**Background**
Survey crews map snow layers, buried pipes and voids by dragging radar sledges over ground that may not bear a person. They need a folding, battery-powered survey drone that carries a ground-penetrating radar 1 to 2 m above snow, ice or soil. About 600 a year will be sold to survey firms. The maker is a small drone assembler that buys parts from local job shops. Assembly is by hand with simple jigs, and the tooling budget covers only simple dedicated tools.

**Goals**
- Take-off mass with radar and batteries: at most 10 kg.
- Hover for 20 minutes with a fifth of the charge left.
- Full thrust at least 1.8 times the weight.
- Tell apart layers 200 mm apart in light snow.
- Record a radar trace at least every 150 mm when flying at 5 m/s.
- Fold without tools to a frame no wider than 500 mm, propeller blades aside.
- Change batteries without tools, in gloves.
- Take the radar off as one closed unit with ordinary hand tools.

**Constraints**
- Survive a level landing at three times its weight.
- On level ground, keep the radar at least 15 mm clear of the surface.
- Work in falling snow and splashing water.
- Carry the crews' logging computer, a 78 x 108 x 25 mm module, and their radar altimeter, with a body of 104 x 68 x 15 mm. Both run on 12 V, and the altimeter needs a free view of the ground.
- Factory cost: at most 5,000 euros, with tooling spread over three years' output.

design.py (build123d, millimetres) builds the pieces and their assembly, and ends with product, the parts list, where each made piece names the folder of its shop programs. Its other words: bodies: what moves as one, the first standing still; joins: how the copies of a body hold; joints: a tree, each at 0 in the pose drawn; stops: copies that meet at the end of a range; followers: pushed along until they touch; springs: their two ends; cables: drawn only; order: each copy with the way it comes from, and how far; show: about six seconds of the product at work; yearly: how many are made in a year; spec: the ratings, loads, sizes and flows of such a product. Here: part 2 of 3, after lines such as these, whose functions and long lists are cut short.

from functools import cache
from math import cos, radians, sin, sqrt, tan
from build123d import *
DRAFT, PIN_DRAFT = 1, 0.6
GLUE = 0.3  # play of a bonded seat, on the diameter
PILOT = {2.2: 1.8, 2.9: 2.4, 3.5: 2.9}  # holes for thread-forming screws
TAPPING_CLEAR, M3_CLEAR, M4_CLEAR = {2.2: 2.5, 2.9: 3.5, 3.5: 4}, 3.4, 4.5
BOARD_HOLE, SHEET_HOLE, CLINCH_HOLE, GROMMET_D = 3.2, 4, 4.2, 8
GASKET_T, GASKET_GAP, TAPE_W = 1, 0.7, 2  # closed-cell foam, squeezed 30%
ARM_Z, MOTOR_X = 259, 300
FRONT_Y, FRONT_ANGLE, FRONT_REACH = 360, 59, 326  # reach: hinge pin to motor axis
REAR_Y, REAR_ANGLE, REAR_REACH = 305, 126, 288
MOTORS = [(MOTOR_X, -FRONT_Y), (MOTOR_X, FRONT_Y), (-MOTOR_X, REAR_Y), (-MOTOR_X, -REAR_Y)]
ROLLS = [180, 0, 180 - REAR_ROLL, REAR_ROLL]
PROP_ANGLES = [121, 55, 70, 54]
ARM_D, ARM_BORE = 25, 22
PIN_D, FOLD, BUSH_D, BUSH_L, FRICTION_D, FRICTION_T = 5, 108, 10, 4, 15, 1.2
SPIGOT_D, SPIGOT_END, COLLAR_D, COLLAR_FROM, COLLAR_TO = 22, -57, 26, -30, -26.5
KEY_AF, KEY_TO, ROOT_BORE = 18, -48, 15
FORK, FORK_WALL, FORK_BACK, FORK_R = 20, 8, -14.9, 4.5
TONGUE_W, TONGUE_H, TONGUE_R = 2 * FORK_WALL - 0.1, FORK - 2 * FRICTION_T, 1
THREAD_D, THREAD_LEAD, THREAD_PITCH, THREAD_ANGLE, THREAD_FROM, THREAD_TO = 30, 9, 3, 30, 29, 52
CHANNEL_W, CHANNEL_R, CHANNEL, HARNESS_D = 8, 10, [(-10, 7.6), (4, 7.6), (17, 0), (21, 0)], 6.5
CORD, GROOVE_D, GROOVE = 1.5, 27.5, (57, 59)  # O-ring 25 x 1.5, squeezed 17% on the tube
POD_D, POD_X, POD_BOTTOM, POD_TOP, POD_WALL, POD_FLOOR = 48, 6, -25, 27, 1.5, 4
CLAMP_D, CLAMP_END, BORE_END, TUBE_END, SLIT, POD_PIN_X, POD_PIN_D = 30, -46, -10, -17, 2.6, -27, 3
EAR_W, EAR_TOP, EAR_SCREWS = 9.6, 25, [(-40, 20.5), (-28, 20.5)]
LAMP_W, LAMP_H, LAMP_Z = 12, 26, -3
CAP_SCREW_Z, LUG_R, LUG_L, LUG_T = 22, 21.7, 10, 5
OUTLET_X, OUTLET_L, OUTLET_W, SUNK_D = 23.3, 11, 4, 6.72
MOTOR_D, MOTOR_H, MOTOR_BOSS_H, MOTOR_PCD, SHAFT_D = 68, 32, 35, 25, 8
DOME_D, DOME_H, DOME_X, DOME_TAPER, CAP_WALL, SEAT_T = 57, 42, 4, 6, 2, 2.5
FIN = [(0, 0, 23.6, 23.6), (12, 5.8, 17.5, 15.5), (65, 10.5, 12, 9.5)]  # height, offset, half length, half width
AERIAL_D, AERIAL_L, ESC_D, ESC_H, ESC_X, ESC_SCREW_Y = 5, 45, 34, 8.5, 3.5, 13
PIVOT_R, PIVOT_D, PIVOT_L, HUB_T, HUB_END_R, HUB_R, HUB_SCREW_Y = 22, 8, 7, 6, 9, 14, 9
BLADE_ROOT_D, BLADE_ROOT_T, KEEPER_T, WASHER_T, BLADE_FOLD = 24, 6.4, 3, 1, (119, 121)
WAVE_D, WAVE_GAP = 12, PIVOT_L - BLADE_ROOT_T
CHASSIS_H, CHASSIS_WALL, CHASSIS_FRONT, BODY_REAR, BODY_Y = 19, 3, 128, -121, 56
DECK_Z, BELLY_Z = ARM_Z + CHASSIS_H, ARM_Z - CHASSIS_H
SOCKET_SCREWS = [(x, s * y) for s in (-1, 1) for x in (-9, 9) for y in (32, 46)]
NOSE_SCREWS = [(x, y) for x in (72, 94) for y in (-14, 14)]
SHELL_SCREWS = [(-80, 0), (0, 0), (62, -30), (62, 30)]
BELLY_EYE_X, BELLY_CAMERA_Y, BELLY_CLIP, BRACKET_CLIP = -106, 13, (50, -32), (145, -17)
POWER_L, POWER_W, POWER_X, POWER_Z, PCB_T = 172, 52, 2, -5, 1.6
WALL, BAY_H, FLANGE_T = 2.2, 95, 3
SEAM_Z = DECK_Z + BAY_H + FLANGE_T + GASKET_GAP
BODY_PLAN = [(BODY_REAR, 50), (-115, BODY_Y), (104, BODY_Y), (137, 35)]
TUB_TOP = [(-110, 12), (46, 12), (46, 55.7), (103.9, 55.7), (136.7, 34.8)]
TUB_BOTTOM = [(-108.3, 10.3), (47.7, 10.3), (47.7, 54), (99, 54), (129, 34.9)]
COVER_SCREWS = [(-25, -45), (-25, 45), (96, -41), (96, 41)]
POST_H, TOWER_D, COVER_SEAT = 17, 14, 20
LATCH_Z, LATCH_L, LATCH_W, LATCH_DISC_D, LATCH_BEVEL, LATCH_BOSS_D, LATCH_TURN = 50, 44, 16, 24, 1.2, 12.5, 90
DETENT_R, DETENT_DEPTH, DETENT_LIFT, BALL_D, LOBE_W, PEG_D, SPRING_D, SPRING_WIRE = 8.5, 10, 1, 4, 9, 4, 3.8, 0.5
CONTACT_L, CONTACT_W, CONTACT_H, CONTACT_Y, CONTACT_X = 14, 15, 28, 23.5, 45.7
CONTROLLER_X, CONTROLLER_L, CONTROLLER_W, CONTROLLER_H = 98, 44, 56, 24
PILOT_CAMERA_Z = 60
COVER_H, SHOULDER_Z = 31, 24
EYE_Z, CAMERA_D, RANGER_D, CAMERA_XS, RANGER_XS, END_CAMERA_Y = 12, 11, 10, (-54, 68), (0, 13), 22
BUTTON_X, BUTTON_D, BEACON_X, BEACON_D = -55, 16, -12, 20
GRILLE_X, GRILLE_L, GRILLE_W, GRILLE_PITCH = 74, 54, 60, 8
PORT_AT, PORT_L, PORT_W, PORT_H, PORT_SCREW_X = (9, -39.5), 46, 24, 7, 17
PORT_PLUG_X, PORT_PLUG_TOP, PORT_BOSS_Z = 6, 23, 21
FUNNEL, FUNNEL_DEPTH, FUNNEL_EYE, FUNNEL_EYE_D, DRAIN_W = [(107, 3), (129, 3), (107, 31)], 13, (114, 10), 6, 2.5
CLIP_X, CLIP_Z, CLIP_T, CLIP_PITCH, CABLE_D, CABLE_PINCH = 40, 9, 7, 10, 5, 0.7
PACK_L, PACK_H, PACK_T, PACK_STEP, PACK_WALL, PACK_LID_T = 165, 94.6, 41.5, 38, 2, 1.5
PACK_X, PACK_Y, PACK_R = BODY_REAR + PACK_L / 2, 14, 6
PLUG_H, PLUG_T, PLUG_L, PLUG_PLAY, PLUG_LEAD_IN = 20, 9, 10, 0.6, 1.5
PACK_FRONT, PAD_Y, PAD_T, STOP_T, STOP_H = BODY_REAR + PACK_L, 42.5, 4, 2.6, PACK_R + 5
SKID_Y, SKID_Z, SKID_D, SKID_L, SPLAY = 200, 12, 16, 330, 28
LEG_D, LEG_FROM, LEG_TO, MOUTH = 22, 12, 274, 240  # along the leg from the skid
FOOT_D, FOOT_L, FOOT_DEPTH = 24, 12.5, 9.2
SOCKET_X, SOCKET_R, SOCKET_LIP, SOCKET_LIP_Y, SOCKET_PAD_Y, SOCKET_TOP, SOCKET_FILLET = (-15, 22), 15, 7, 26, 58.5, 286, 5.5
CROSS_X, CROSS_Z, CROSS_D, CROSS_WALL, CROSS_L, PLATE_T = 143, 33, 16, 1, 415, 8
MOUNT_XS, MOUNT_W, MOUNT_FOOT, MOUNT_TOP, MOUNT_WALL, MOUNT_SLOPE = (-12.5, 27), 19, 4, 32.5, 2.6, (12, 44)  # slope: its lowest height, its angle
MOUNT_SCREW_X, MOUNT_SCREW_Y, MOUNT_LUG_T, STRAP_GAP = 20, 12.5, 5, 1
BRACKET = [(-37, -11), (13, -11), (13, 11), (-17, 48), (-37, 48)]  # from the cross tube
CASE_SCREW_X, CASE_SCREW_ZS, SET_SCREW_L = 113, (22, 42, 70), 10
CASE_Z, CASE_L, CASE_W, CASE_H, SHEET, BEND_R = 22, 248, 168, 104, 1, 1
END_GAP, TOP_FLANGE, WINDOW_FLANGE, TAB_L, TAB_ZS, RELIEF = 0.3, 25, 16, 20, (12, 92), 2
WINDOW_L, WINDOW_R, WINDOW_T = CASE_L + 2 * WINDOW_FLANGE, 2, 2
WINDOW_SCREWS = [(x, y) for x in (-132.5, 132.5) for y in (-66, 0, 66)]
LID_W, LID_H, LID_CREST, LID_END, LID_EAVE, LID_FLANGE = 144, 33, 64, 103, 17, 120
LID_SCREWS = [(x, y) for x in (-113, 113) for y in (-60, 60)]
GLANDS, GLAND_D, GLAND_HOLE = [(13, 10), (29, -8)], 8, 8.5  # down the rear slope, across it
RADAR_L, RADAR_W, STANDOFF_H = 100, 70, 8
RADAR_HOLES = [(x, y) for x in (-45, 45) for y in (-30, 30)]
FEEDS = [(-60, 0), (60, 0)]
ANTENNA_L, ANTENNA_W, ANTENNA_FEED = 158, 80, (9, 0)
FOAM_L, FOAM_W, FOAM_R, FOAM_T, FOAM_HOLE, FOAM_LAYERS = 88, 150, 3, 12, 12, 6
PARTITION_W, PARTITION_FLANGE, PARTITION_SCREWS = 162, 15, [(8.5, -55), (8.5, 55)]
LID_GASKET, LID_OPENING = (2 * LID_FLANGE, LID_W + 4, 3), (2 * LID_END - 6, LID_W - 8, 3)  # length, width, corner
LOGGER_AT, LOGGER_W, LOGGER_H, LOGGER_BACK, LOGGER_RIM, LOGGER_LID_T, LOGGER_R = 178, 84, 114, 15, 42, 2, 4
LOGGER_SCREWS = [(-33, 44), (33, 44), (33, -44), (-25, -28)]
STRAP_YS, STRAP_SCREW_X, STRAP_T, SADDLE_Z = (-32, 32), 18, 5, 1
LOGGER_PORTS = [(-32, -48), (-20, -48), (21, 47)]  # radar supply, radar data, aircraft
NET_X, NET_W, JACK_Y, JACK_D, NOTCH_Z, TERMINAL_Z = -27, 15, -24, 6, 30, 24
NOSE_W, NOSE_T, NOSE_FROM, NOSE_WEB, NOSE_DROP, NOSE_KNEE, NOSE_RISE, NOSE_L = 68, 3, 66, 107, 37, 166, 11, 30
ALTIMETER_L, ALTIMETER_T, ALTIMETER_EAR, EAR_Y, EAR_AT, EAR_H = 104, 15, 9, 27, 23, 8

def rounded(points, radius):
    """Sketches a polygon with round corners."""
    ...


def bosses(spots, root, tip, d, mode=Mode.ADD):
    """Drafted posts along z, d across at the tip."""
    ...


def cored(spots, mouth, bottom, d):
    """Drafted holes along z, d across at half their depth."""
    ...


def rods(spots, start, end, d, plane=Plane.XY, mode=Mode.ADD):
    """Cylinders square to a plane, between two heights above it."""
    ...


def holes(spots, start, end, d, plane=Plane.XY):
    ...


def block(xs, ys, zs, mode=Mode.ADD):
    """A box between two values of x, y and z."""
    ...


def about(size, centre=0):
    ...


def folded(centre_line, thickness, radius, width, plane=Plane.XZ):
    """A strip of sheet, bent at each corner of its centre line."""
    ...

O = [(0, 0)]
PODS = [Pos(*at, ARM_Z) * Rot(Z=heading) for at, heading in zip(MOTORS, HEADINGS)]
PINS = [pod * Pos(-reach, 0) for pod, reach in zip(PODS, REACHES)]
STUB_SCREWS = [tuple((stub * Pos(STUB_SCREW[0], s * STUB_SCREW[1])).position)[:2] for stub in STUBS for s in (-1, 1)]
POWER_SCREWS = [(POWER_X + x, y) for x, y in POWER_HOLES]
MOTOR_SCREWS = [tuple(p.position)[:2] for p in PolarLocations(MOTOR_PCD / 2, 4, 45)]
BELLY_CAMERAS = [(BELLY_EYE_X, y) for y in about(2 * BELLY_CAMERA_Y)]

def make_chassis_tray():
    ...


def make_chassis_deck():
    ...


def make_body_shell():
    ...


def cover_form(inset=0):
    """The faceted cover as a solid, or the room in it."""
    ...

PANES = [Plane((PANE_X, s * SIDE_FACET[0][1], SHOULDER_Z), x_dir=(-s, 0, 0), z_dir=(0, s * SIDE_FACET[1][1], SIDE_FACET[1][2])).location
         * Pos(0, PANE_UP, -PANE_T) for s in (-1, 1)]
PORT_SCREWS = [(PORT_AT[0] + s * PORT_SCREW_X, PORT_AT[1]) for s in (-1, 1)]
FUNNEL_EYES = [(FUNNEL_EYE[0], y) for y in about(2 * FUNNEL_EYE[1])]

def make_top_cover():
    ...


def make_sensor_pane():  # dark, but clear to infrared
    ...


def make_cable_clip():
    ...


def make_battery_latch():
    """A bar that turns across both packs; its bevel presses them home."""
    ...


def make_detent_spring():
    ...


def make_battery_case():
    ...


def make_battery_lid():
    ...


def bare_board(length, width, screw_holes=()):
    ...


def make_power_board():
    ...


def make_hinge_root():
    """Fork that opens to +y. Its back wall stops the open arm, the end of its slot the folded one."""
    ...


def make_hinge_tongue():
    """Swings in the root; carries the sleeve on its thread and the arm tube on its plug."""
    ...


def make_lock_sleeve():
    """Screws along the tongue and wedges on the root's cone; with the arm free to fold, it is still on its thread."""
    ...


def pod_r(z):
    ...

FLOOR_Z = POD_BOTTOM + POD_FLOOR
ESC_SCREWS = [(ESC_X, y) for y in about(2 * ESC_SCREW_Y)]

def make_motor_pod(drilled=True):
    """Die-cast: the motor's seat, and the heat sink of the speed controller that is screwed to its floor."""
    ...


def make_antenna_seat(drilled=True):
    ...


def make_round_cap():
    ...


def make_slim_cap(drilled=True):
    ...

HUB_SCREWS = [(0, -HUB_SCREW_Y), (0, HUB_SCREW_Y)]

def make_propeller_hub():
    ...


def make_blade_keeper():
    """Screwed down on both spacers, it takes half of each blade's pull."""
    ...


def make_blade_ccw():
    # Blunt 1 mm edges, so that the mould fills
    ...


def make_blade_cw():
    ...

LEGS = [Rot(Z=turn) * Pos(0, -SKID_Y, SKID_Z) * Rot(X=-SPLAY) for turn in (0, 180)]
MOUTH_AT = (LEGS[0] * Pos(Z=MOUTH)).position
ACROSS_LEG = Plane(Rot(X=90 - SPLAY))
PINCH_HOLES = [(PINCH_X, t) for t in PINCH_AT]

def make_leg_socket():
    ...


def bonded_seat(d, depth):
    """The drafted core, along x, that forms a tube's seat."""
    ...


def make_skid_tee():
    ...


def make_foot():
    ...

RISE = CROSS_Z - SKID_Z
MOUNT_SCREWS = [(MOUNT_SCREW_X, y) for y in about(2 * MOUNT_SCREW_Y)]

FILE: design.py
@cache
def mount_form(inset=0):
    """The skid clamp as a solid, or the room under it."""
    (back, front), (toe, angle) = MOUNT_XS, MOUNT_SLOPE
    with BuildPart() as part:
        with BuildSketch(Plane.XY.offset(MOUNT_FOOT)):
            with Locations(((back + front) / 2, 0)):
                Rectangle(front - back - 2 * inset, MOUNT_W - 2 * inset)
        extrude(amount=MOUNT_TOP - MOUNT_FOOT - inset, taper=DRAFT)
        split(bisect_by=Plane((front, 0, toe), z_dir=(sin(radians(angle)), 0, cos(radians(angle)))).offset(-inset), keep=Keep.BOTTOM)
        if not inset:
            fillet(edges().filter_by(Axis.Y).group_by(Axis.Z)[-1], 8)
    return part.part


@cache
def mount_seat():
    """The core of the cross tube's socket."""
    return Pos(0, -MOUNT_W / 2, RISE) * Rot(Z=90) * bonded_seat(CROSS_D, MOUNT_W)


@cache
def make_skid_clamp():
    """Rides on the skid and lifts off it once its strap is undone."""
    ring = CROSS_D + 2 * MOUNT_WALL + 1
    with BuildPart() as room:  # cored from below, between three saddles
        add(mount_form(MOUNT_WALL))
        holes([(0, RISE)], *about(MOUNT_W), ring, Plane.XZ)
        block(about(ring), about(MOUNT_W), (RISE, MOUNT_TOP), Mode.SUBTRACT)
        with BuildSketch(Plane.XY.offset(MOUNT_FOOT)):
            with Locations((MOUNT_SCREW_X, 0)):
                Rectangle(1.8, MOUNT_W)
        extrude(amount=MOUNT_TOP, taper=-PIN_DRAFT, mode=Mode.SUBTRACT)
    with BuildPart() as part:
        add(mount_form())
        with BuildSketch(Plane.XY.offset(MOUNT_FOOT)):
            with Locations((MOUNT_SCREW_X, 0)):
                SlotCenterToCenter(2 * MOUNT_SCREW_Y, PLATE_T, rotation=90)
        extrude(amount=MOUNT_LUG_T, taper=DRAFT)
        add(room.part, mode=Mode.SUBTRACT)
        add(mount_seat(), mode=Mode.SUBTRACT)
        holes(O, *MOUNT_XS, SKID_D, Plane.YZ)
        cored(MOUNT_SCREWS, MOUNT_FOOT + MOUNT_LUG_T, MOUNT_FOOT, M3_CLEAR)
    return part.part


@cache
def strap(d, wall, length, screw_x, hole_d, rise=0):
    """Half a ring with two ears, cut from plate; the ears rise so far past the tube's axis."""
    with BuildPart() as part:
        with BuildSketch():
            Circle(d / 2 + wall)
            Rectangle(length, 2 * STRAP_T)
            split(bisect_by=Plane.XZ.offset(-rise))
            with Locations((0, d / 2)):
                SlotCenterToCenter(d, d, rotation=90, mode=Mode.SUBTRACT)
        extrude(amount=PLATE_T / 2, both=True)
        holes([(x, 0) for x in about(2 * screw_x)], -rise, STRAP_T, hole_d, Plane.XZ)
    return part.part


def make_skid_strap():
    return strap(SKID_D, 2.5, 2 * MOUNT_SCREW_Y + PLATE_T, MOUNT_SCREW_Y, 3, MOUNT_FOOT - STRAP_GAP)  # M3


@cache
def make_cross_tube():
    return tube(CROSS_D, CROSS_D - 2 * CROSS_WALL, CROSS_L)


SLOPE = (Vector(BRACKET[3]) - BRACKET[2]).normalized()
SET_SCREW = Plane((0, 0, 0), x_dir=(0, 0, 1), z_dir=(SLOPE.Y, -SLOPE.X, 0))
SET_SCREW_FACE = Vector(BRACKET[2]).dot(SET_SCREW.z_dir)
BRACKET_HOLES = [(CASE_SCREW_X - CROSS_X, CASE_Z + z - CROSS_Z) for z in CASE_SCREW_ZS[:2]]


@cache
def make_case_bracket(drilled=True):
    with BuildPart() as part:
        with BuildSketch():
            rounded(BRACKET, 3)
        extrude(amount=PLATE_T / 2, both=True)
        holes([tuple(SET_SCREW.z_dir * 0.2)[:2]], *about(PLATE_T), CROSS_D + 0.5)  # the set screw pushes the tube to its far side
        if drilled:
            holes(BRACKET_HOLES, *about(PLATE_T), M3_CLEAR)
            holes(O, 0, 2 * SET_SCREW_FACE, 4, SET_SCREW)  # M4 set screw on the cross tube
    return part.part


# ---------------------------------------------------------------- Radar

HALF = SHEET / 2
CHANNEL_L = CASE_L - 2 * (SHEET + END_GAP)
CASE_SCREWS = [(s * CASE_SCREW_X, z) for s in (-1, 1) for z in CASE_SCREW_ZS]


@cache
def make_radar_case():
    """Roof and long sides of the antenna cavity."""
    y, z = CASE_W / 2 - HALF, CASE_H - HALF
    with BuildPart() as part:
        add(folded([(-y, 0), (-y, z), (y, z), (y, 0)], SHEET, BEND_R, CHANNEL_L, Plane.YZ))
        holes(CASE_SCREWS, *about(CASE_W), SHEET_HOLE, Plane.XZ)
        holes(LID_SCREWS + RADAR_HOLES, CASE_H - SHEET, CASE_H, CLINCH_HOLE)
        holes(FEEDS, CASE_H - SHEET, CASE_H, GROMMET_D)
        holes(PARTITION_SCREWS, CASE_H - SHEET, CASE_H, SHEET_HOLE)
    return part.part


TAB_Y = CASE_W / 2 - SHEET  # outer face of the end plate's tabs
RELIEF_Y = TAB_Y - SHEET - BEND_R - 1
FLANGE_HOLE, FLANGE_HOLE_D, CORNER_R = (CASE_L / 2 + TOP_FLANGE / 2, 0), 5.5, 4


@cache
def make_end_plate():
    x = CASE_L / 2 - HALF
    with BuildPart() as part:
        add(folded([(CASE_L / 2 + WINDOW_FLANGE, HALF), (x, HALF), (x, CASE_H - HALF), (CASE_L / 2 + TOP_FLANGE, CASE_H - HALF)], SHEET, BEND_R, CASE_W))
        fillet(edges().filter_by(Axis.Z).group_by(Axis.X)[-1], CORNER_R)
        for side in (-1, 1):
            block((0, CASE_L), (side * RELIEF_Y, side * CASE_W), (TAB_ZS[0] - RELIEF, TAB_ZS[1] + RELIEF), Mode.SUBTRACT)
        y, tip = TAB_Y - HALF, CASE_L / 2 - TAB_L
        add(folded([(tip, -y), (x, -y), (x, y), (tip, y)], SHEET, BEND_R, TAB_ZS[1] - TAB_ZS[0], Plane.XY.offset(sum(TAB_ZS) / 2)))
        holes(CASE_SCREWS[3:], *about(CASE_W), CLINCH_HOLE, Plane.XZ)
        holes(WINDOW_SCREWS[3:], 0, SHEET, CLINCH_HOLE)
        holes([FLANGE_HOLE], CASE_H - SHEET, CASE_H, FLANGE_HOLE_D)
    return part.part


LID_LINE = [(LID_CREST, LID_H - HALF), (LID_END - HALF, LID_EAVE - HALF), (LID_END - HALF, HALF), (LID_FLANGE, HALF)]  # centre of the sheet
LID_STRIP_W = LID_W - 2 * SHEET - 0.4
CHEEK_X, CHEEK_TOP = LID_CREST - 4, LID_H - SHEET - BEND_R
FALL = (Vector(LID_LINE[1]) - LID_LINE[0]).normalized()
CHEEK = [(LID_END, 0), (LID_END, LID_EAVE - 1), (LID_CREST + 9, CHEEK_TOP - 1), (CHEEK_X, CHEEK_TOP - 1)]
REAR_SLOPE = Plane((-LID_CREST, 0, LID_H - HALF), x_dir=(-FALL.X, 0, FALL.Y), z_dir=(FALL.Y, 0, FALL.X))


@cache
def make_radar_lid():
    # Its corner seams are filled with seam sealer before it is coated
    y = LID_W / 2 - HALF
    with BuildPart() as part:
        add(folded([(-x, z) for x, z in LID_LINE[::-1]] + LID_LINE, SHEET, BEND_R, LID_STRIP_W))
        for side in (-1, 1):
            block(about(2 * (CHEEK_X + RELIEF)), (side * (LID_W / 2 - SHEET - BEND_R - 1), side * LID_W), (0, LID_H), Mode.SUBTRACT)
        add(folded([(-y, CHEEK_TOP - 2), (-y, LID_H - HALF), (y, LID_H - HALF), (y, CHEEK_TOP - 2)], SHEET, BEND_R, 2 * CHEEK_X, Plane.YZ))
        with BuildSketch(Plane.XZ.offset(y), Plane.XZ.offset(-y)):
            Polygon(*CHEEK, *[(-x, z) for x, z in CHEEK[::-1]], align=None)
        extrude(amount=HALF, both=True)
        holes(LID_SCREWS, 0, SHEET, SHEET_HOLE)
        holes([(u, -v) for u, v in GLANDS], -SHEET, SHEET, GLAND_HOLE, REAR_SLOPE)
    return part.part


@cache
def make_lid_gasket():
    with BuildPart() as part:
        with BuildSketch():
            RectangleRounded(*LID_GASKET)
            RectangleRounded(*LID_OPENING, mode=Mode.SUBTRACT)
        extrude(amount=GASKET_T)
        holes(LID_SCREWS, 0, GASKET_T, SHEET_HOLE)
    return part.part


PARTITION_H = CASE_H - SHEET


@cache
def make_partition():
    """Screens the receiving antenna from the transmitting one, and carries the middle of the window."""
    low, high = HALF, PARTITION_H - HALF
    with BuildPart() as part:
        add(folded([(PARTITION_FLANGE, low), (0, low), (0, high), (PARTITION_FLANGE, high)], SHEET, BEND_R, PARTITION_W))
        holes(PARTITION_SCREWS, 0, PARTITION_H, CLINCH_HOLE)
    return part.part


@cache
def make_radar_window():
    with BuildPart() as part:
        with BuildSketch():
            RectangleRounded(WINDOW_L, CASE_W, WINDOW_R)
        extrude(amount=-WINDOW_T)
        holes(WINDOW_SCREWS + PARTITION_SCREWS, -WINDOW_T, 0, SHEET_HOLE)
    return part.part


@cache
def make_absorber():
    with BuildPart() as part:
        with BuildSketch():
            RectangleRounded(FOAM_L, FOAM_W, FOAM_R)
        extrude(amount=FOAM_T)
        holes(O, 0, FOAM_T, FOAM_HOLE)
    return part.part


@cache
def make_antenna_board():
    return bare_board(ANTENNA_W, ANTENNA_L)

@cache
def make_radar_board():
    return bare_board(RADAR_L, RADAR_W, RADAR_HOLES)


# ---------------------------------------------------------------- Logger and altimeter

STRAP_SCREWS = [(s * STRAP_SCREW_X, y) for y in STRAP_YS for s in (-1, 1)]

LOGGER_TOP, PLUG_Z = LOGGER_RIM + GASKET_GAP, (NOTCH_Z + LOGGER_RIM) / 2


@cache
def logger_form(inset=0):
    with BuildPart() as part:
        with BuildSketch(Plane.XY.offset(LOGGER_RIM)):
            RectangleRounded(LOGGER_W - 2 * inset, LOGGER_H - 2 * inset, LOGGER_R - inset)
        extrude(amount=LOGGER_RIM - LOGGER_BACK - inset, dir=(0, 0, -1), taper=DRAFT)
    return part.part


@cache
def make_logger_case(drilled=True):
    with BuildPart() as part:
        add(logger_form())
        add(logger_form(WALL), mode=Mode.SUBTRACT)
        bosses(LOGGER_SCREWS, LOGGER_BACK + WALL, LOGGER_TOP, 5.8)
        cored(LOGGER_SCREWS, LOGGER_TOP, LOGGER_TOP - 14, PILOT[2.9])
        holes(LOGGER_PORTS, LOGGER_BACK, LOGGER_BACK + WALL, GROMMET_D)
        with BuildSketch(Plane.XY.offset(LOGGER_BACK)):  # saddles on the leg
            with Locations(*[(0, y) for y in STRAP_YS]):
                Rectangle(2 * STRAP_SCREW_X, 2.8)
        extrude(amount=LOGGER_BACK - SADDLE_Z, dir=(0, 0, -1), taper=PIN_DRAFT)
        bosses(STRAP_SCREWS, LOGGER_BACK, SADDLE_Z, 6.5)
        cored(STRAP_SCREWS, SADDLE_Z, LOGGER_BACK - 1, PILOT[2.9])
        holes(O, *about(LOGGER_H), LEG_D, Plane.XZ)
        with BuildSketch(Plane.XZ.offset(LOGGER_H / 2)):  # the network plug's notch faces down
            with Locations((NET_X, LOGGER_RIM)):
                Trapezoid(NET_W + 1, LOGGER_RIM - NOTCH_Z, 88, rotation=180, align=(Align.CENTER, Align.MIN))
        extrude(amount=-4, mode=Mode.SUBTRACT)
        if drilled:
            holes([(JACK_Y, PLUG_Z)], *about(8, LOGGER_W / 2), JACK_D, Plane.YZ)
    return part.part


@cache
def make_logger_lid():
    with BuildPart() as part:
        with BuildSketch():
            RectangleRounded(LOGGER_W, LOGGER_H, LOGGER_R)
        extrude(amount=LOGGER_LID_T)
        holes(LOGGER_SCREWS, 0, LOGGER_LID_T, TAPPING_CLEAR[2.9])
    return part.part


def make_logger_strap():
    return strap(LEG_D, 3.5, 2 * STRAP_SCREW_X + 10, STRAP_SCREW_X, TAPPING_CLEAR[2.9])


RAMP = Pos(NOSE_KNEE, 0, -NOSE_DROP) * Rot(Y=-NOSE_RISE)  # centre of the sheet under the altimeter
NOSE_LINE = [(NOSE_FROM, -NOSE_T / 2), (NOSE_WEB, -NOSE_T / 2), (NOSE_WEB, -NOSE_DROP), (NOSE_KNEE, -NOSE_DROP),
             (NOSE_KNEE + NOSE_L * cos(radians(NOSE_RISE)), NOSE_L * sin(radians(NOSE_RISE)) - NOSE_DROP)]
EARS = [(EAR_AT, -EAR_Y), (EAR_AT, EAR_Y)]


@cache
def make_nose_bracket():
    with BuildPart() as part:
        add(folded(NOSE_LINE, NOSE_T, NOSE_T, NOSE_W))
        holes(NOSE_SCREWS, -NOSE_T, 0, TAPPING_CLEAR[3.5])
        holes(EARS, -NOSE_T, NOSE_T, M3_CLEAR, Plane(RAMP))
        holes([BRACKET_CLIP], *about(NOSE_T, -NOSE_DROP), M3_CLEAR)
    return part.part


# ---------------------------------------------------------------- Bought parts

@cache
def tube(d, bore, length, start=0):
    with BuildPart() as part:
        rods(O, start, start + length, d)
        holes(O, start, start + length, bore)
    return part.part


@cache
def stack(*steps, bore=0):
    """Round steps along z, each (diameter, from, to)."""
    with BuildPart() as part:
        for d, start, end in steps:
            rods(O, start, end, d)
        if bore:
            holes(O, -50, 50, bore)
    return part.part


@cache
def screw(d, length, head_d, head_h, dome=0.3):
    with BuildPart() as part:
        add(stack((d, -length, 0), (head_d, 0, head_h)))
        fillet(edges().sort_by(Axis.Z)[-1], dome)
        with BuildSketch(Plane.XY.offset(head_h)):
            RegularPolygon(0.4 * d, 6)
        extrude(amount=-head_h / 2, mode=Mode.SUBTRACT)
    return part.part


def cap_screw(d, length):
    return screw(d, length, {2.5: 4.5, 3: 5.5, 4: 7}[d], d)


def button_screw(d, length):
    return screw(d, length, 1.9 * d, 0.55 * d, 0.43 * d)


@cache
def sunk_screw(length):
    with BuildPart() as part:
        rods(O, -length, 0, 3)
        Cone(1.5, SUNK_D / 2, (SUNK_D - 3) / 2, align=(Align.CENTER, Align.CENTER, Align.MAX))
    return part.part


def tapping_screw(d, length):
    return screw(d, length, 1.9 * d, 0.83 * d, 0.35 * d)


@cache
def nut(d, across, height):
    with BuildPart() as part:
        with BuildSketch():
            RegularPolygon(across / 2, 6, major_radius=False)
            Circle(d / 2, mode=Mode.SUBTRACT)
        extrude(amount=height)
    return part.part


def grommet(wall, bore):
    return stack((GROMMET_D + 3, -wall - 1.5, -wall), (GROMMET_D, -wall, 0), (GROMMET_D + 3, 0, 1.5), bore=bore)


SADDLE_LOOP = (0, 8, 3.5)


@cache
def make_cable_saddle():  # keeps the altimeter's cable out of the propellers
    with BuildPart() as part:
        block(about(8), (-4, SADDLE_LOOP[1]), (0, 1.5))
        rods([SADDLE_LOOP[1:]], *about(8), 7, Plane.YZ)
        holes([SADDLE_LOOP[1:]], *about(8), 3.8, Plane.YZ)
        holes(O, 0, 1.5, M3_CLEAR)
    return part.part


@cache
def tape_ring(form):
    """Sealing tape laid round the rim of a housing, which is the widest level face of its form"""
    rim = form().faces().filter_by(Plane.XY).sort_by(SortBy.AREA)[-1]
    with BuildPart() as part:
        with BuildSketch():
            add(Pos(Z=-rim.center().Z) * rim)
            offset(amount=-TAPE_W, mode=Mode.SUBTRACT)
        extrude(amount=GASKET_T, dir=(0, 0, 1))
    return part.part


@cache
def arm_tube(reach):
    """Bonded to the tongue, then drilled for the pod's pin in a jig that holds the hinge."""
    with BuildPart() as part:
        add(tube(ARM_D, ARM_BORE, reach + TUBE_END - THREAD_TO))
        holes([(0, reach + POD_PIN_X - THREAD_TO)], 0, ARM_D, POD_PIN_D, Plane.YZ)
    return part.part


@cache
def make_speed_controller():
    with BuildPart() as part:
        rods([(ESC_X, 0)], 0, ESC_H, ESC_D)
        holes(ESC_SCREWS, 0, ESC_H, 2.9)
    return part.part


@cache
def make_motor_stator():
    with BuildPart() as part:
        with BuildSketch():
            Circle(MOTOR_D / 2 - 0.5)
            Circle(MOTOR_D / 2 - 4, mode=Mode.SUBTRACT)
            with PolarLocations(0, 3, 30):
                Rectangle(MOTOR_D - 4, 5)
        extrude(amount=-5)
        add(stack((34, -9, 0), (58, -24, -9)))
        holes(MOTOR_SCREWS, -8, 0, 3)
        holes(O, -24, -4, SHAFT_D)
    return part.part


@cache
def make_motor_rotor():
    with BuildPart() as part:
        rods(O, -MOTOR_H, -5.5, MOTOR_D)
        chamfer(edges().sort_by(Axis.Z)[0], 2)
        holes(O, -24.5, 0, 59)
        add(stack((26, -MOTOR_BOSS_H, -MOTOR_H), (SHAFT_D - 0.05, -MOTOR_BOSS_H - 4, -5)))
        holes(HUB_SCREWS, -MOTOR_BOSS_H, -MOTOR_BOSS_H + 8, 3)
    return part.part


@cache
def brick(*boxes):
    """A unit made of boxes, each (xs, ys, zs)."""
    with BuildPart() as part:
        for box in boxes:
            block(*box)
    return part.part


@cache
def eye(d):
    """A camera or ranger with its bezel; z = 0 is the wall's outer face."""
    return stack((d - GLUE, -4, 0.2), (d + 2, 0.2, 1.2)) - stack((d - 3, 0.7, 2))


@cache
def make_beacon():
    with BuildPart() as part:
        add(stack((BEACON_D - GLUE, -8, 0), (28, 0, 1.5), (18, 1.5, 7)))
        fillet(edges().sort_by(Axis.Z)[-1], 5)
    return part.part


@cache
def make_payload_port():
    with BuildPart() as part:
        with BuildSketch():
            RectangleRounded(PORT_L, PORT_W, 3)
        extrude(amount=PORT_H, taper=5)
        block(about(15.6), about(9.6), (-9, 0))
        with Locations((PORT_PLUG_X, 0)):
            add(stack((16, PORT_H, PORT_H + 2), (13, PORT_H + 2, PORT_PLUG_TOP)))
        holes([(x, 0) for x in about(2 * PORT_SCREW_X)], 0, PORT_H, TAPPING_CLEAR[2.9])
    return part.part


@cache
def make_cell_pack():
    """Bonded to the lid; it passes between the case's ledges, with 2.7 free above it for the cells to swell."""
    plug_z = CONTACT_Y - PACK_Y
    with BuildPart() as part:
        with BuildSketch():
            RectangleRounded(PACK_L - 7.4, PACK_H - 12, 3)
        extrude(amount=PACK_T - PACK_WALL - 2.7)
        block((0, PACK_L / 2 + PLUG_L), about(PLUG_H), about(PLUG_T, plug_z))
        block((PACK_L / 2 - PACK_WALL, PACK_L / 2), about(PLUG_H), (0, plug_z))  # the plug's body fills the case's notch
    return part.part


@cache
def make_battery_socket():
    with BuildPart() as part:
        block((0, 0.8), about(CONTACT_W + 3), about(CONTACT_H + 3))
        block((0, CONTACT_L), about(CONTACT_W - GLUE), about(CONTACT_H - GLUE))
        block((0, PLUG_L), about(PLUG_T + 2 * PLUG_PLAY), about(PLUG_H + 2 * PLUG_PLAY), Mode.SUBTRACT)
        chamfer(faces().sort_by(Axis.X)[0].inner_wires()[0].edges(), PLUG_LEAD_IN)
        with BuildSketch(Plane.XY.offset(-PLUG_H / 4), Plane.XY.offset(PLUG_H / 4)):  # sprung contacts, as the blades hold them apart
            wall = PLUG_T / 2 + PLUG_PLAY
            Polygon((PLUG_LEAD_IN, wall), (PLUG_L / 2, PLUG_T / 2), (PLUG_L, PLUG_T / 2), (PLUG_L, wall), align=None)
            mirror(about=Plane.XZ)
        extrude(amount=3, both=True)
    return part.part


@cache
def make_computer():
    with BuildPart() as part:
        block(about(LOGGER_W - 6), about(LOGGER_H - 6), (LOGGER_BACK + WALL, LOGGER_RIM - 0.2))
        fillet(edges().filter_by(Axis.Z), 3)
        holes(LOGGER_SCREWS, 0, LOGGER_RIM, 7)
        holes(LOGGER_PORTS, 0, TERMINAL_Z, GROMMET_D + 3.5)
        block(about(12, NET_X), (-LOGGER_H, 14 - LOGGER_H / 2), about(8, PLUG_Z), Mode.SUBTRACT)
        holes([(JACK_Y, PLUG_Z)], LOGGER_W / 2 - 12, LOGGER_W, 5.5, Plane.YZ)
    return part.part


@cache
def make_network_plug():
    with BuildPart() as part:
        with BuildSketch():
            RectangleRounded(NET_W - 0.5, 11, 2)
        extrude(amount=18)
        extrude(faces().sort_by(Axis.Z)[-1], amount=10, taper=10)
        block(about(11.9), about(7.9), (-14, 0))
    return part.part


@cache
def make_altimeter():
    """Sealed unit with two ears at each end; it looks down past the end of its bracket."""
    start = EAR_AT + ALTIMETER_EAR
    with BuildPart() as part:
        with BuildSketch(Plane.XY.offset(EAR_H - ALTIMETER_T)):
            with Locations((start + ALTIMETER_L / 2, 0)):
                RectangleRounded(ALTIMETER_L, NOSE_W, 4)
        extrude(amount=ALTIMETER_T)
        ears = EARS + [(x + ALTIMETER_L + 2 * ALTIMETER_EAR, y) for x, y in EARS]
        with BuildSketch():
            with Locations(*[(x + (6 if x == EAR_AT else -6), y) for x, y in ears]):
                SlotCenterToCenter(12, 11)
        extrude(amount=EAR_H)
        holes(ears, 0, EAR_H, M3_CLEAR)
        holes([(x, y) for x in (start + 7, start + ALTIMETER_L - 7) for y in (-EAR_Y, EAR_Y)], 5.5, ALTIMETER_T, 5.5)
    return part.part


# ---------------------------------------------------------------- Where each copy stands; screws and plugs come in along their own z

DOWN = Rot(X=180)
SIDES = {-1: Rot(X=90), 1: Rot(X=-90)}  # z to -y, z to +y
FORWARD, AFT = Rot(Y=90), Rot(Y=-90)
CHASSIS, DECK, SEAM, BELLY, RADAR = (Pos(Z=z) for z in (ARM_Z, DECK_Z, SEAM_Z, BELLY_Z, CASE_Z))
ROOF = RADAR * Pos(Z=CASE_H)
LID = ROOF * Pos(Z=GASKET_GAP)
HINGES = [pin * Rot(X=roll) for pin, roll in zip(PINS, ROLLS)]
CAPS = [pod * Pos(POD_X, 0, POD_TOP) for pod in PODS]
DRIVES = [pod * Pos(Z=POD_BOTTOM) for pod in PODS]
ROTORS = [Pos(*at, ARM_Z + POD_BOTTOM) * Rot(Z=angle) for at, angle in zip(MOTORS, PROP_ANGLES)]
HUBS = [rotor * Pos(Z=-MOTOR_BOSS_H - HUB_T) for rotor in ROTORS]
BLADES = [hub * Rot(Z=turn) * Pos(PIVOT_R, 0, -BLADE_ROOT_T / 2) for hub in HUBS for turn in (0, 180)]
PACKS = [DECK * Pos(PACK_X, s * PACK_Y, PACK_H / 2) * SIDES[s] for s in (-1, 1)]
LATCH = DECK * Pos(BODY_REAR, 0, LATCH_Z) * AFT * Rot(Z=90)
DETENT = LATCH * Pos(0, -DETENT_R)
BAY_END = DECK * Pos((TUB_TOP[1][0] + TUB_BOTTOM[1][0]) / 2, 0, BAY_H / 2) * Rot(Y=-DRAFT)
SPACERS = [blade * Pos(Z=BLADE_ROOT_T / 2) * DOWN for blade in BLADES] + [LATCH]
CLIP = SEAM * Pos(CLIP_X, CLIP_Z * tan(radians(DRAFT)) - BODY_Y, CLIP_Z) * Rot(X=90 - DRAFT)
SOCKETS = [Rot(Z=turn) * Pos(MOUTH_AT) for turn in (0, 180)]
CORNERS = [(x, y) for x in (-1, 1) for y in (-1, 1)]
MOUNTS = [Pos(x * CROSS_X, y * SKID_Y, SKID_Z) * Rot(Z=90 + 90 * x) for x, y in CORNERS]
BRACKETS = [Pos(x * CROSS_X, y * (CASE_W + PLATE_T) / 2, CROSS_Z) * Rot(Z=90 - 90 * x) * Rot(X=90) for x, y in CORNERS]
SIDE_SCREWS = [RADAR * Pos(x * CASE_SCREW_X, 0, z) * SIDES[y] for z in CASE_SCREW_ZS for x, y in CORNERS]
GLAND_SEATS = [LID * REAR_SLOPE.location * Pos(u, -v) for u, v in GLANDS]
LOGGER = LEGS[0] * Pos(Z=LOGGER_AT) * Rot(X=90)
ALTIMETER = BELLY * RAMP * Pos(Z=NOSE_T / 2)
EYE_Y = BODY_Y - EYE_Z * tan(radians(DRAFT))
ENDS = [SEAM * Pos(BODY_REAR + 0.2, 0, EYE_Z) * AFT, SEAM * Pos(BODY_PLAN[-1][0] - 0.2, 0, EYE_Z) * FORWARD]
SADDLES = [BELLY * Pos(*BELLY_CLIP) * DOWN, BELLY * Pos(*BRACKET_CLIP, -NOSE_DROP - NOSE_T / 2) * DOWN]


def spots(base, points, z=0, turn=Rot()):
    return [base * Pos(x, y, z) * turn for x, y in points]


AT = {
    "Chassis tray": [CHASSIS], "Chassis deck": [CHASSIS], "Body shell": [DECK], "Top cover": [SEAM],
    "Chassis screw": spots(BELLY, STUB_SCREWS, 0, DOWN),
    "Power board": [CHASSIS * Pos(POWER_X, 0, POWER_Z)],
    "Board screw": spots(CHASSIS, POWER_SCREWS, POWER_Z + PCB_T) + [SADDLES[0] * Pos(Z=1.5)],
    "Body screw": spots(DECK, SHELL_SCREWS, WALL) + spots(BELLY, NOSE_SCREWS, -NOSE_T, DOWN),
    "Flight controller": [DECK * Pos(CONTROLLER_X, 0, WALL)],
    "Battery socket": [DECK * Pos(CONTACT_X, s * CONTACT_Y, PACK_H / 2) for s in (-1, 1)],
    "Battery pad": [BAY_END * Pos(0, s * PAD_Y) * AFT for s in (-1, 1)],
    "Cover seal": [SEAM * Pos(Z=-GASKET_GAP)], "Logger seal": [LOGGER * Pos(Z=LOGGER_RIM)], "Lid gasket": [ROOF],
    "Cover screw": spots(SEAM, COVER_SCREWS, COVER_SEAT) + spots(LOGGER, LOGGER_SCREWS, LOGGER_TOP + LOGGER_LID_T),
    "Port screw": spots(SEAM, PORT_SCREWS, COVER_H + PORT_H),
    "Camera": [SEAM * Pos(x, s * EYE_Y, EYE_Z) * SIDES[s] for s in (-1, 1) for x in CAMERA_XS]
              + [end * Pos(0, y) for end in ENDS for y in about(2 * END_CAMERA_Y)]
              + [DECK * Pos(134.3, 0, PILOT_CAMERA_Z) * FORWARD] + spots(BELLY, BELLY_CAMERAS, 0, DOWN),
    "Infrared ranger": [SEAM * Pos(x, s * EYE_Y, EYE_Z) * SIDES[s] for s in (-1, 1) for x in RANGER_XS] + ENDS + [BELLY * Pos(BELLY_EYE_X, 0) * DOWN],
    "Upward camera": spots(SEAM, FUNNEL_EYES, COVER_H - FUNNEL_DEPTH), "Upward ranger": [SEAM * pane for pane in PANES],
    "Sensor pane": [SEAM * pane for pane in PANES],
    "Power button": [SEAM * Pos(BUTTON_X, 0, COVER_H)], "Button nut": [SEAM * Pos(BUTTON_X, 0, COVER_H - WALL) * DOWN],
    "Beacon": [SEAM * Pos(BEACON_X, 0, COVER_H)], "Vent mesh": [SEAM * Pos(GRILLE_X, 0, COVER_H - WALL) * DOWN],
    "Payload port": [SEAM * Pos(*PORT_AT, COVER_H)], "Cable clip": [CLIP], "Clip insert": [CLIP],
    "Clip screw": [CLIP * Pos(Z=CLIP_T), SADDLES[1] * Pos(Z=1.5)], "Cable saddle": SADDLES,
    "Latch insert": [LATCH], "Battery latch": [LATCH],
    "Detent ball": [DETENT * Pos(Z=DETENT_LIFT - BALL_D / 2)], "Detent spring": [DETENT * Pos(Z=-DETENT_DEPTH)],
    "Battery case": PACKS, "Battery lid": PACKS, "Cell pack": PACKS,
    "Hinge root": HINGES, "Hinge tongue": HINGES, "Lock sleeve": HINGES,

    "Friction washer": [h * Pos(Z=z) for h in HINGES for z in (-FORK / 2, TONGUE_H / 2)],
    "Hinge bush": [h * Pos(Z=FORK / 2) for h in HINGES], "Hinge screw": [h * Pos(Z=FORK / 2 + BUSH_L) for h in HINGES],

    "Arm grommet": [h * Pos(SPIGOT_END, 0) * AFT for h in HINGES], "Sleeve ring": [h * Pos(sum(GROOVE) / 2, 0) * FORWARD for h in HINGES],
    "Feed grommet": spots(ROOF, FEEDS), "Logger grommet": spots(LOGGER, LOGGER_PORTS, LOGGER_BACK, DOWN),
    "Front arm tube": [pin * Pos(THREAD_TO, 0) * FORWARD for pin in PINS[:2]],
    "Rear arm tube": [pin * Pos(THREAD_TO, 0) * FORWARD for pin in PINS[2:]],
    "Motor pod": PODS, "Motor stator": DRIVES, "Motor rotor": ROTORS,
    "Pod pin": [pod * Pos(POD_PIN_X, 0, -CLAMP_D / 2) * DOWN for pod in PODS],
    "Motor screw": [p for pod in PODS for p in spots(pod, MOTOR_SCREWS, FLOOR_Z)],
    "Speed controller": [pod * Pos(Z=FLOOR_Z) for pod in PODS], "Controller screw": [p for pod in PODS for p in spots(pod, ESC_SCREWS, FLOOR_Z + ESC_H)],
    "Arm lamp": [pod * Pos(POD_X + POD_D / 2, 0, LAMP_Z) * FORWARD for pod in PODS],
    "Clamp screw": [pod * Pos(x, -EAR_W / 2, z) * SIDES[-1] for pod in PODS for x, z in EAR_SCREWS]
                   + [p for mount in MOUNTS for p in spots(mount, MOUNT_SCREWS, MOUNT_FOOT + MOUNT_LUG_T)] + spots(ALTIMETER, EARS, EAR_H),
    "Lock nut": [pod * Pos(x, EAR_W / 2, z) * SIDES[1] for pod in PODS for x, z in EAR_SCREWS]
                + spots(ALTIMETER, EARS, -NOSE_T, DOWN) + [SADDLES[1] * Pos(Z=-NOSE_T) * DOWN],
    "Slim cap": CAPS[:2], "Radio antenna": [cap * Pos(FIN[-1][1], 0, FIN[-1][0] - CAP_WALL) * DOWN for cap in CAPS[:2]],
    "Antenna seat": CAPS[2:], "Round cap": [cap * Pos(DOME_X, 0) for cap in CAPS[2:]],
    "Positioning antenna": [cap * Pos(DOME_X, 0, SEAT_T) for cap in CAPS[2:]],
    "Cap screw": [pod * Pos(POD_X, s * pod_r(CAP_SCREW_Z), CAP_SCREW_Z) * SIDES[s] for pod in PODS for s in (-1, 1)],
    "Propeller hub": HUBS, "Hub screw": [p for hub in HUBS for p in spots(hub, HUB_SCREWS, 0, DOWN)],
    "Blade CCW": BLADES[0:2] + BLADES[4:6], "Blade CW": BLADES[2:4] + BLADES[6:8],
    "Blade keeper": [hub * Pos(Z=-PIVOT_L - KEEPER_T) for hub in HUBS],
    "Pivot spacer": SPACERS, "Wave washer": [s * Pos(Z=PIVOT_L - WAVE_GAP) for s in SPACERS], "Latch washer": [LATCH * Pos(Z=PIVOT_L)],
    "Pivot screw": [s * Pos(Z=PIVOT_L + KEEPER_T) for s in SPACERS[:-1]] + [LATCH * Pos(Z=PIVOT_L + WASHER_T)],
    "Leg socket": SOCKETS, "Socket screw": spots(BELLY, SOCKET_SCREWS, -SOCKET_LIP, DOWN),
    "Pinch screw": [p for socket in SOCKETS for p in spots(socket * ACROSS_LEG.location, PINCH_HOLES, SOCKET_R)],
    "Leg tube": [leg * Pos(Z=LEG_FROM) for leg in LEGS], "Skid tee": LEGS,
    "Skid tube": [leg * Pos(-SKID_L / 2, 0) * FORWARD for leg in LEGS],
    "Foot": [leg * turn * Pos(Z=SKID_L / 2 - FOOT_DEPTH) for leg in LEGS for turn in (AFT, FORWARD)],
    "Skid clamp": MOUNTS, "Skid strap": [mount * Pos(MOUNT_SCREW_X, 0) * Rot(Z=90) * Rot(X=90) for mount in MOUNTS],
    "Tube plug": [Pos(x * CROSS_X, y * CROSS_L / 2, CROSS_Z) * SIDES[y] for x, y in CORNERS],
    "Cross tube": [Pos(x * CROSS_X, -CROSS_L / 2, CROSS_Z) * SIDES[1] for x in (-1, 1)],
    "Case bracket": BRACKETS, "Set screw": [b * SET_SCREW.location * Pos(Z=CROSS_D / 2 + SET_SCREW_L) for b in BRACKETS],
    "Bracket screw": [p * Pos(Z=CASE_W / 2 + PLATE_T) for p in SIDE_SCREWS[:8]],
    "Radar case": [RADAR], "End plate": [RADAR * Rot(Z=180), RADAR], "Partition": [RADAR], "Radar lid": [LID], "Radar window": [RADAR],
    "Clinch nut": [p * Pos(Z=TAB_Y - SHEET) * DOWN for p in SIDE_SCREWS] + spots(RADAR, WINDOW_SCREWS, SHEET) + spots(ROOF, LID_SCREWS, -SHEET, DOWN)
                  + spots(RADAR, PARTITION_SCREWS, SHEET) + spots(RADAR, PARTITION_SCREWS, PARTITION_H - SHEET, DOWN),
    "Case screw": spots(ROOF, PARTITION_SCREWS) + [p * Pos(Z=CASE_W / 2) for p in SIDE_SCREWS[8:]] + spots(RADAR, WINDOW_SCREWS + PARTITION_SCREWS, -WINDOW_T, DOWN)
                  + spots(ROOF, RADAR_HOLES, STANDOFF_H - SHEET + PCB_T) + spots(LID, LID_SCREWS, SHEET),
    "Standoff": spots(ROOF, RADAR_HOLES, -SHEET), "Radar board": [ROOF * Pos(Z=STANDOFF_H - SHEET)],
    "Absorber": [p for k in range(1, FOAM_LAYERS + 1) for p in spots(ROOF, FEEDS, -SHEET - k * FOAM_T)], "Antenna board": spots(RADAR, FEEDS),
    "Cable gland": [seat * Pos(Z=HALF) for seat in GLAND_SEATS], "Gland nut": [seat * Pos(Z=-HALF) * DOWN for seat in GLAND_SEATS],
    "Logger case": [LOGGER], "Computer": [LOGGER], "Logger lid": [LOGGER * Pos(Z=LOGGER_TOP)],
    "Logger strap": [LOGGER * Pos(0, y) * Rot(X=90) for y in STRAP_YS], "Strap screw": spots(LOGGER, STRAP_SCREWS, -STRAP_T, DOWN),
    "Network plug": [LOGGER * Pos(NET_X, -LOGGER_H / 2, PLUG_Z) * SIDES[-1]], "Altimeter plug": [LOGGER * Pos(LOGGER_W / 2, JACK_Y, PLUG_Z) * FORWARD],
    "Nose bracket": [BELLY], "Altimeter": [ALTIMETER],
}


def placed(name, piece):
    return [place * piece for place in AT[name]]


if __name__ == "__main__":
    assembly = Compound(children=[
        *placed("Chassis tray", make_chassis_tray()),  # Chassis tray
        *placed("Chassis deck", make_chassis_deck()),  # Chassis deck
        *placed("Body shell", make_body_shell()),  # Body shell
        *placed("Top cover", make_top_cover()),  # Top cover
        *placed("Sensor pane", make_sensor_pane()),  # Sensor pane
        *placed("Cable clip", make_cable_clip()),  # Cable clip
        *placed("Battery latch", make_battery_latch()),  # Battery latch
        *placed("Detent spring", make_detent_spring()),  # Detent spring
        *placed("Battery case", make_battery_case()),  # Battery case
        *placed("Battery lid", make_battery_lid()),  # Battery lid
        *placed("Power board", make_power_board()),  # Power board
        *placed("Hinge root", make_hinge_root()),  # Hinge root
        *placed("Hinge tongue", make_hinge_tongue()),  # Hinge tongue
        *placed("Lock sleeve", make_lock_sleeve()),  # Lock sleeve
        *placed("Motor pod", make_motor_pod()),  # Motor pod
        *placed("Antenna seat", make_antenna_seat()),  # Antenna seat
        *placed("Round cap", make_round_cap()),  # Round cap
        *placed("Slim cap", make_slim_cap()),  # Slim cap
        *placed("Propeller hub", make_propeller_hub()),  # Propeller hub
        *placed("Blade keeper", make_blade_keeper()),  # Blade keeper
        *placed("Blade CCW", make_blade_ccw()),  # Blade CCW
        *placed("Blade CW", make_blade_cw()),  # Blade CW
        *placed("Leg socket", make_leg_socket()),  # Leg socket
        *placed("Skid tee", make_skid_tee()),  # Skid tee
        *placed("Foot", make_foot()),  # Foot
        *placed("Skid clamp", make_skid_clamp()),  # Skid clamp
        *placed("Skid strap", make_skid_strap()),  # Skid strap
        *placed("Cross tube", make_cross_tube()),  # Cross tube
        *placed("Case bracket", make_case_bracket()),  # Case bracket
        *placed("Radar case", make_radar_case()),  # Radar case
        *placed("End plate", make_end_plate()),  # End plate
        *placed("Partition", make_partition()),  # Partition
        *placed("Radar lid", make_radar_lid()),  # Radar lid
        *placed("Lid gasket", make_lid_gasket()),  # Lid gasket
        *placed("Radar window", make_radar_window()),  # Radar window
        *placed("Absorber", make_absorber()),  # Absorber
        *placed("Antenna board", make_antenna_board()),  # Antenna board
        *placed("Radar board", make_radar_board()),  # Radar board
        *placed("Logger case", make_logger_case()),  # Logger case
        *placed("Logger lid", make_logger_lid()),  # Logger lid
        *placed("Logger strap", make_logger_strap()),  # Logger strap
        *placed("Nose bracket", make_nose_bracket()),  # Nose bracket
        *placed("Front arm tube", arm_tube(FRONT_REACH)),  # Front arm tube
        *placed("Rear arm tube", arm_tube(REAR_REACH)),  # Rear arm tube
        *placed("Leg tube", tube(LEG_D, LEG_D - 2, LEG_TO - LEG_FROM)),  # Leg tube
        *placed("Skid tube", tube(SKID_D, SKID_D - 2, SKID_L)),  # Skid tube
        *placed("Motor stator", make_motor_stator()),  # Motor stator
        *placed("Motor rotor", make_motor_rotor()),  # Motor rotor
        *placed("Speed controller", make_speed_controller()),  # Speed controller
        *placed("Arm lamp", brick((about(LAMP_H - GLUE), about(LAMP_W - GLUE), (-4, 0.2)))),  # Arm lamp
        *placed("Radio antenna", stack((AERIAL_D, 0, AERIAL_L))),  # Radio antenna
        *placed("Positioning antenna", stack((44, 0, 6), (28, 6, 34))),  # Positioning antenna
        *placed("Flight controller", brick((about(CONTROLLER_L), about(CONTROLLER_W), (0, CONTROLLER_H)))),  # Flight controller
        *placed("Cell pack", make_cell_pack()),  # Cell pack
        *placed("Battery socket", make_battery_socket()),  # Battery socket
        *placed("Camera", eye(CAMERA_D)),  # Camera
        *placed("Infrared ranger", eye(RANGER_D)),  # Infrared ranger
        *placed("Upward camera", eye(FUNNEL_EYE_D)),  # Upward camera
        *placed("Upward ranger", brick((about(7), about(4), (-3, 0)))),  # Upward ranger
        *placed("Power button", stack((BUTTON_D, -18, 0), (22, 0, 1.5), (15, 1.5, 2.5))),  # Power button
        *placed("Beacon", make_beacon()),  # Beacon
        *placed("Vent mesh", brick((about(GRILLE_L), about(GRILLE_W), (0, 0.5)))),  # Vent mesh
        *placed("Payload port", make_payload_port()),  # Payload port
        *placed("Computer", make_computer()),  # Computer
        *placed("Network plug", make_network_plug()),  # Network plug
        *placed("Altimeter plug", stack((5.45, -12, 0), (10, 0, 24), (8, 24, 42))),  # Altimeter plug
        *placed("Altimeter", make_altimeter()),  # Altimeter
        *placed("Cable gland", stack((GLAND_D, -7, 0), (13, 0, 3), (10, 3, 11), bore=CABLE_D)),  # Cable gland
        *placed("Hinge screw", button_screw(PIN_D, 30)),  # Hinge screw
        *placed("Hinge bush", tube(BUSH_D - 0.05, PIN_D + 0.1, BUSH_L)),  # Hinge bush
        *placed("Friction washer", tube(FRICTION_D, PIN_D + 0.3, FRICTION_T)),  # Friction washer
        *placed("Pod pin", stack((POD_PIN_D, -5, 0))),  # Pod pin
        *placed("Detent ball", Sphere(BALL_D / 2)),  # Detent ball
        *placed("Pivot screw", cap_screw(4, 16)),  # Pivot screw
        *placed("Pivot spacer", tube(PIVOT_D, 4.2, PIVOT_L)),  # Pivot spacer
        *placed("Wave washer", tube(WAVE_D, PIVOT_D + 0.4, WAVE_GAP)),  # Wave washer
        *placed("Latch washer", tube(WAVE_D, 4.3, WASHER_T)),  # Latch washer
        *placed("Sleeve ring", Torus((ARM_D + CORD) / 2, CORD / 2)),  # Sleeve ring
        *placed("Arm grommet", stack((ROOT_BORE + 0.6, -6, 0), (ROOT_BORE + 2.5, 0, 1.5), bore=HARNESS_D - 0.5)),  # Arm grommet
        *placed("Feed grommet", grommet(SHEET, 2)),  # Feed grommet
        *placed("Logger grommet", grommet(WALL, CABLE_D - 0.4)),  # Logger grommet
        *placed("Cable saddle", make_cable_saddle()),  # Cable saddle
        *placed("Cover seal", tape_ring(cover_form)),  # Cover seal
        *placed("Logger seal", tape_ring(logger_form)),  # Logger seal
        *placed("Battery pad", brick((about(30), about(16), (0, PAD_T)))),  # Battery pad
        *placed("Tube plug", stack((CROSS_D - 2 * CROSS_WALL + 0.6, -10, 0), (CROSS_D, 0, 2))),  # Tube plug
        *placed("Clip insert", tube(4, 3, 4, -4)),  # Clip insert
        *placed("Latch insert", tube(5, 4, 8, -8)),  # Latch insert
        *placed("Chassis screw", tapping_screw(3.5, 32)),  # Chassis screw
        *placed("Socket screw", tapping_screw(3.5, 38)),  # Socket screw
        *placed("Body screw", tapping_screw(3.5, 13)),  # Body screw
        *placed("Cover screw", tapping_screw(2.9, 13)),  # Cover screw
        *placed("Port screw", tapping_screw(2.9, 16)),  # Port screw
        *placed("Strap screw", tapping_screw(2.9, 16)),  # Strap screw
        *placed("Board screw", tapping_screw(2.9, 9.5)),  # Board screw
        *placed("Cap screw", tapping_screw(2.2, 9.5)),  # Cap screw
        *placed("Motor screw", sunk_screw(10)),  # Motor screw
        *placed("Controller screw", cap_screw(2.5, 12)),  # Controller screw
        *placed("Clip screw", cap_screw(3, 12)),  # Clip screw
        *placed("Hub screw", cap_screw(3, 12)),  # Hub screw
        *placed("Clamp screw", cap_screw(3, 16)),  # Clamp screw
        *placed("Pinch screw", cap_screw(4, 25)),  # Pinch screw
        *placed("Bracket screw", button_screw(3, 14)),  # Bracket screw
        *placed("Case screw", button_screw(3, 6)),  # Case screw
        *placed("Set screw", stack((4, -SET_SCREW_L, 0))),  # Set screw
        *placed("Lock nut", nut(3, 5.5, 4)),  # Lock nut
        *placed("Gland nut", nut(GLAND_D, 13, 4)),  # Gland nut
        *placed("Button nut", nut(BUTTON_D, 24, 8)),  # Button nut

        *placed("Clinch nut", stack((CLINCH_HOLE, -0.9, 0), (6.3, 0, 1.5), bore=3)),  # Clinch nut
        *placed("Standoff", tube(CLINCH_HOLE, 3, STANDOFF_H)),  # Standoff
    ])


# ---------------------------------------------------------------- The product

def copies(names, group=0, groups=1):
    """The copies of some pieces, or one of several equal shares of them."""
    return [f"{name}-{k + 1}" for name in names.split(", ") for k in range(len(AT[name])) if k * groups // len(AT[name]) == group]

def numbered(name, *numbers):
    return [f"{name}-{k}" for k in numbers]


def place_of(copy):
    name, _, number = copy.rpartition("-")
    return AT[name][int(number) - 1]


def point(place, x=0, y=0, z=0):
    return [round(v, 3) for v in (place * Pos(x, y, z)).position]


def way(place, x=0, y=0, z=0):
    return [round(v, 6) for v in (place * Pos(x, y, z)).position - place.position]


def put(which, side=(0, 0, 1), travel=40):
    """Steps that bring each copy in from that side of its own frame."""
    return [{"put": [c], "from": way(place_of(c), *side), "travel": travel} for c in (copies(which) if isinstance(which, str) else which)]


def group(name, steps, side, travel):
    return [{"group": name, "steps": steps}, {"put": ["@" + name], "from": side, "travel": travel}]


def made(name, material, finish):
    return {name: {"folder": name.lower().replace(" ", "_"), "material": material, "finish": finish}}


def bought(name, what, finish=None, grams=None, **more):
    return {name: {"bought": what, **({"finish": finish} if finish else {}), **({"grams": grams} if grams else {}), **more}}


def thread(male, d, pitch, start, end):
    return {"male": male, "d": d, "pitch": pitch, "from": start, "to": end}


def via(place, at, along, body="airframe"):
    """A point of a cable and its direction there, both in the frame of a place."""
    return [body, point(place, *at), way(place, *along)]


def cable(d, finish, *through):
    return {"d": d, "finish": finish, "through": list(through)}


ABOVE, BELOW, OUTWARD, INWARD = (0, 0, 1), (0, 0, -1), (1, 0, 0), (-1, 0, 0)
GREY, BLACK, DARK, ORANGE, CARBON = "#4a4b52 plastic", "#17181d plastic", "#2b2c33 anodised", "#e8501a paint", "#3a3b42 plastic"
ALLOY, SHEET_ALLOY, NYLON, ACETAL = "aluminium 6061-T6", "aluminium 5052-H32", "PA6-GF30", "acetal (POM)"
MOTOR = "brushless outrunner motor 6010, 12S, 130 Kv, 900 W"
TAPE = "self-adhesive closed-cell EPDM foam sealing tape 2 x 1"
STAINLESS = {"material": "stainless steel 304"}
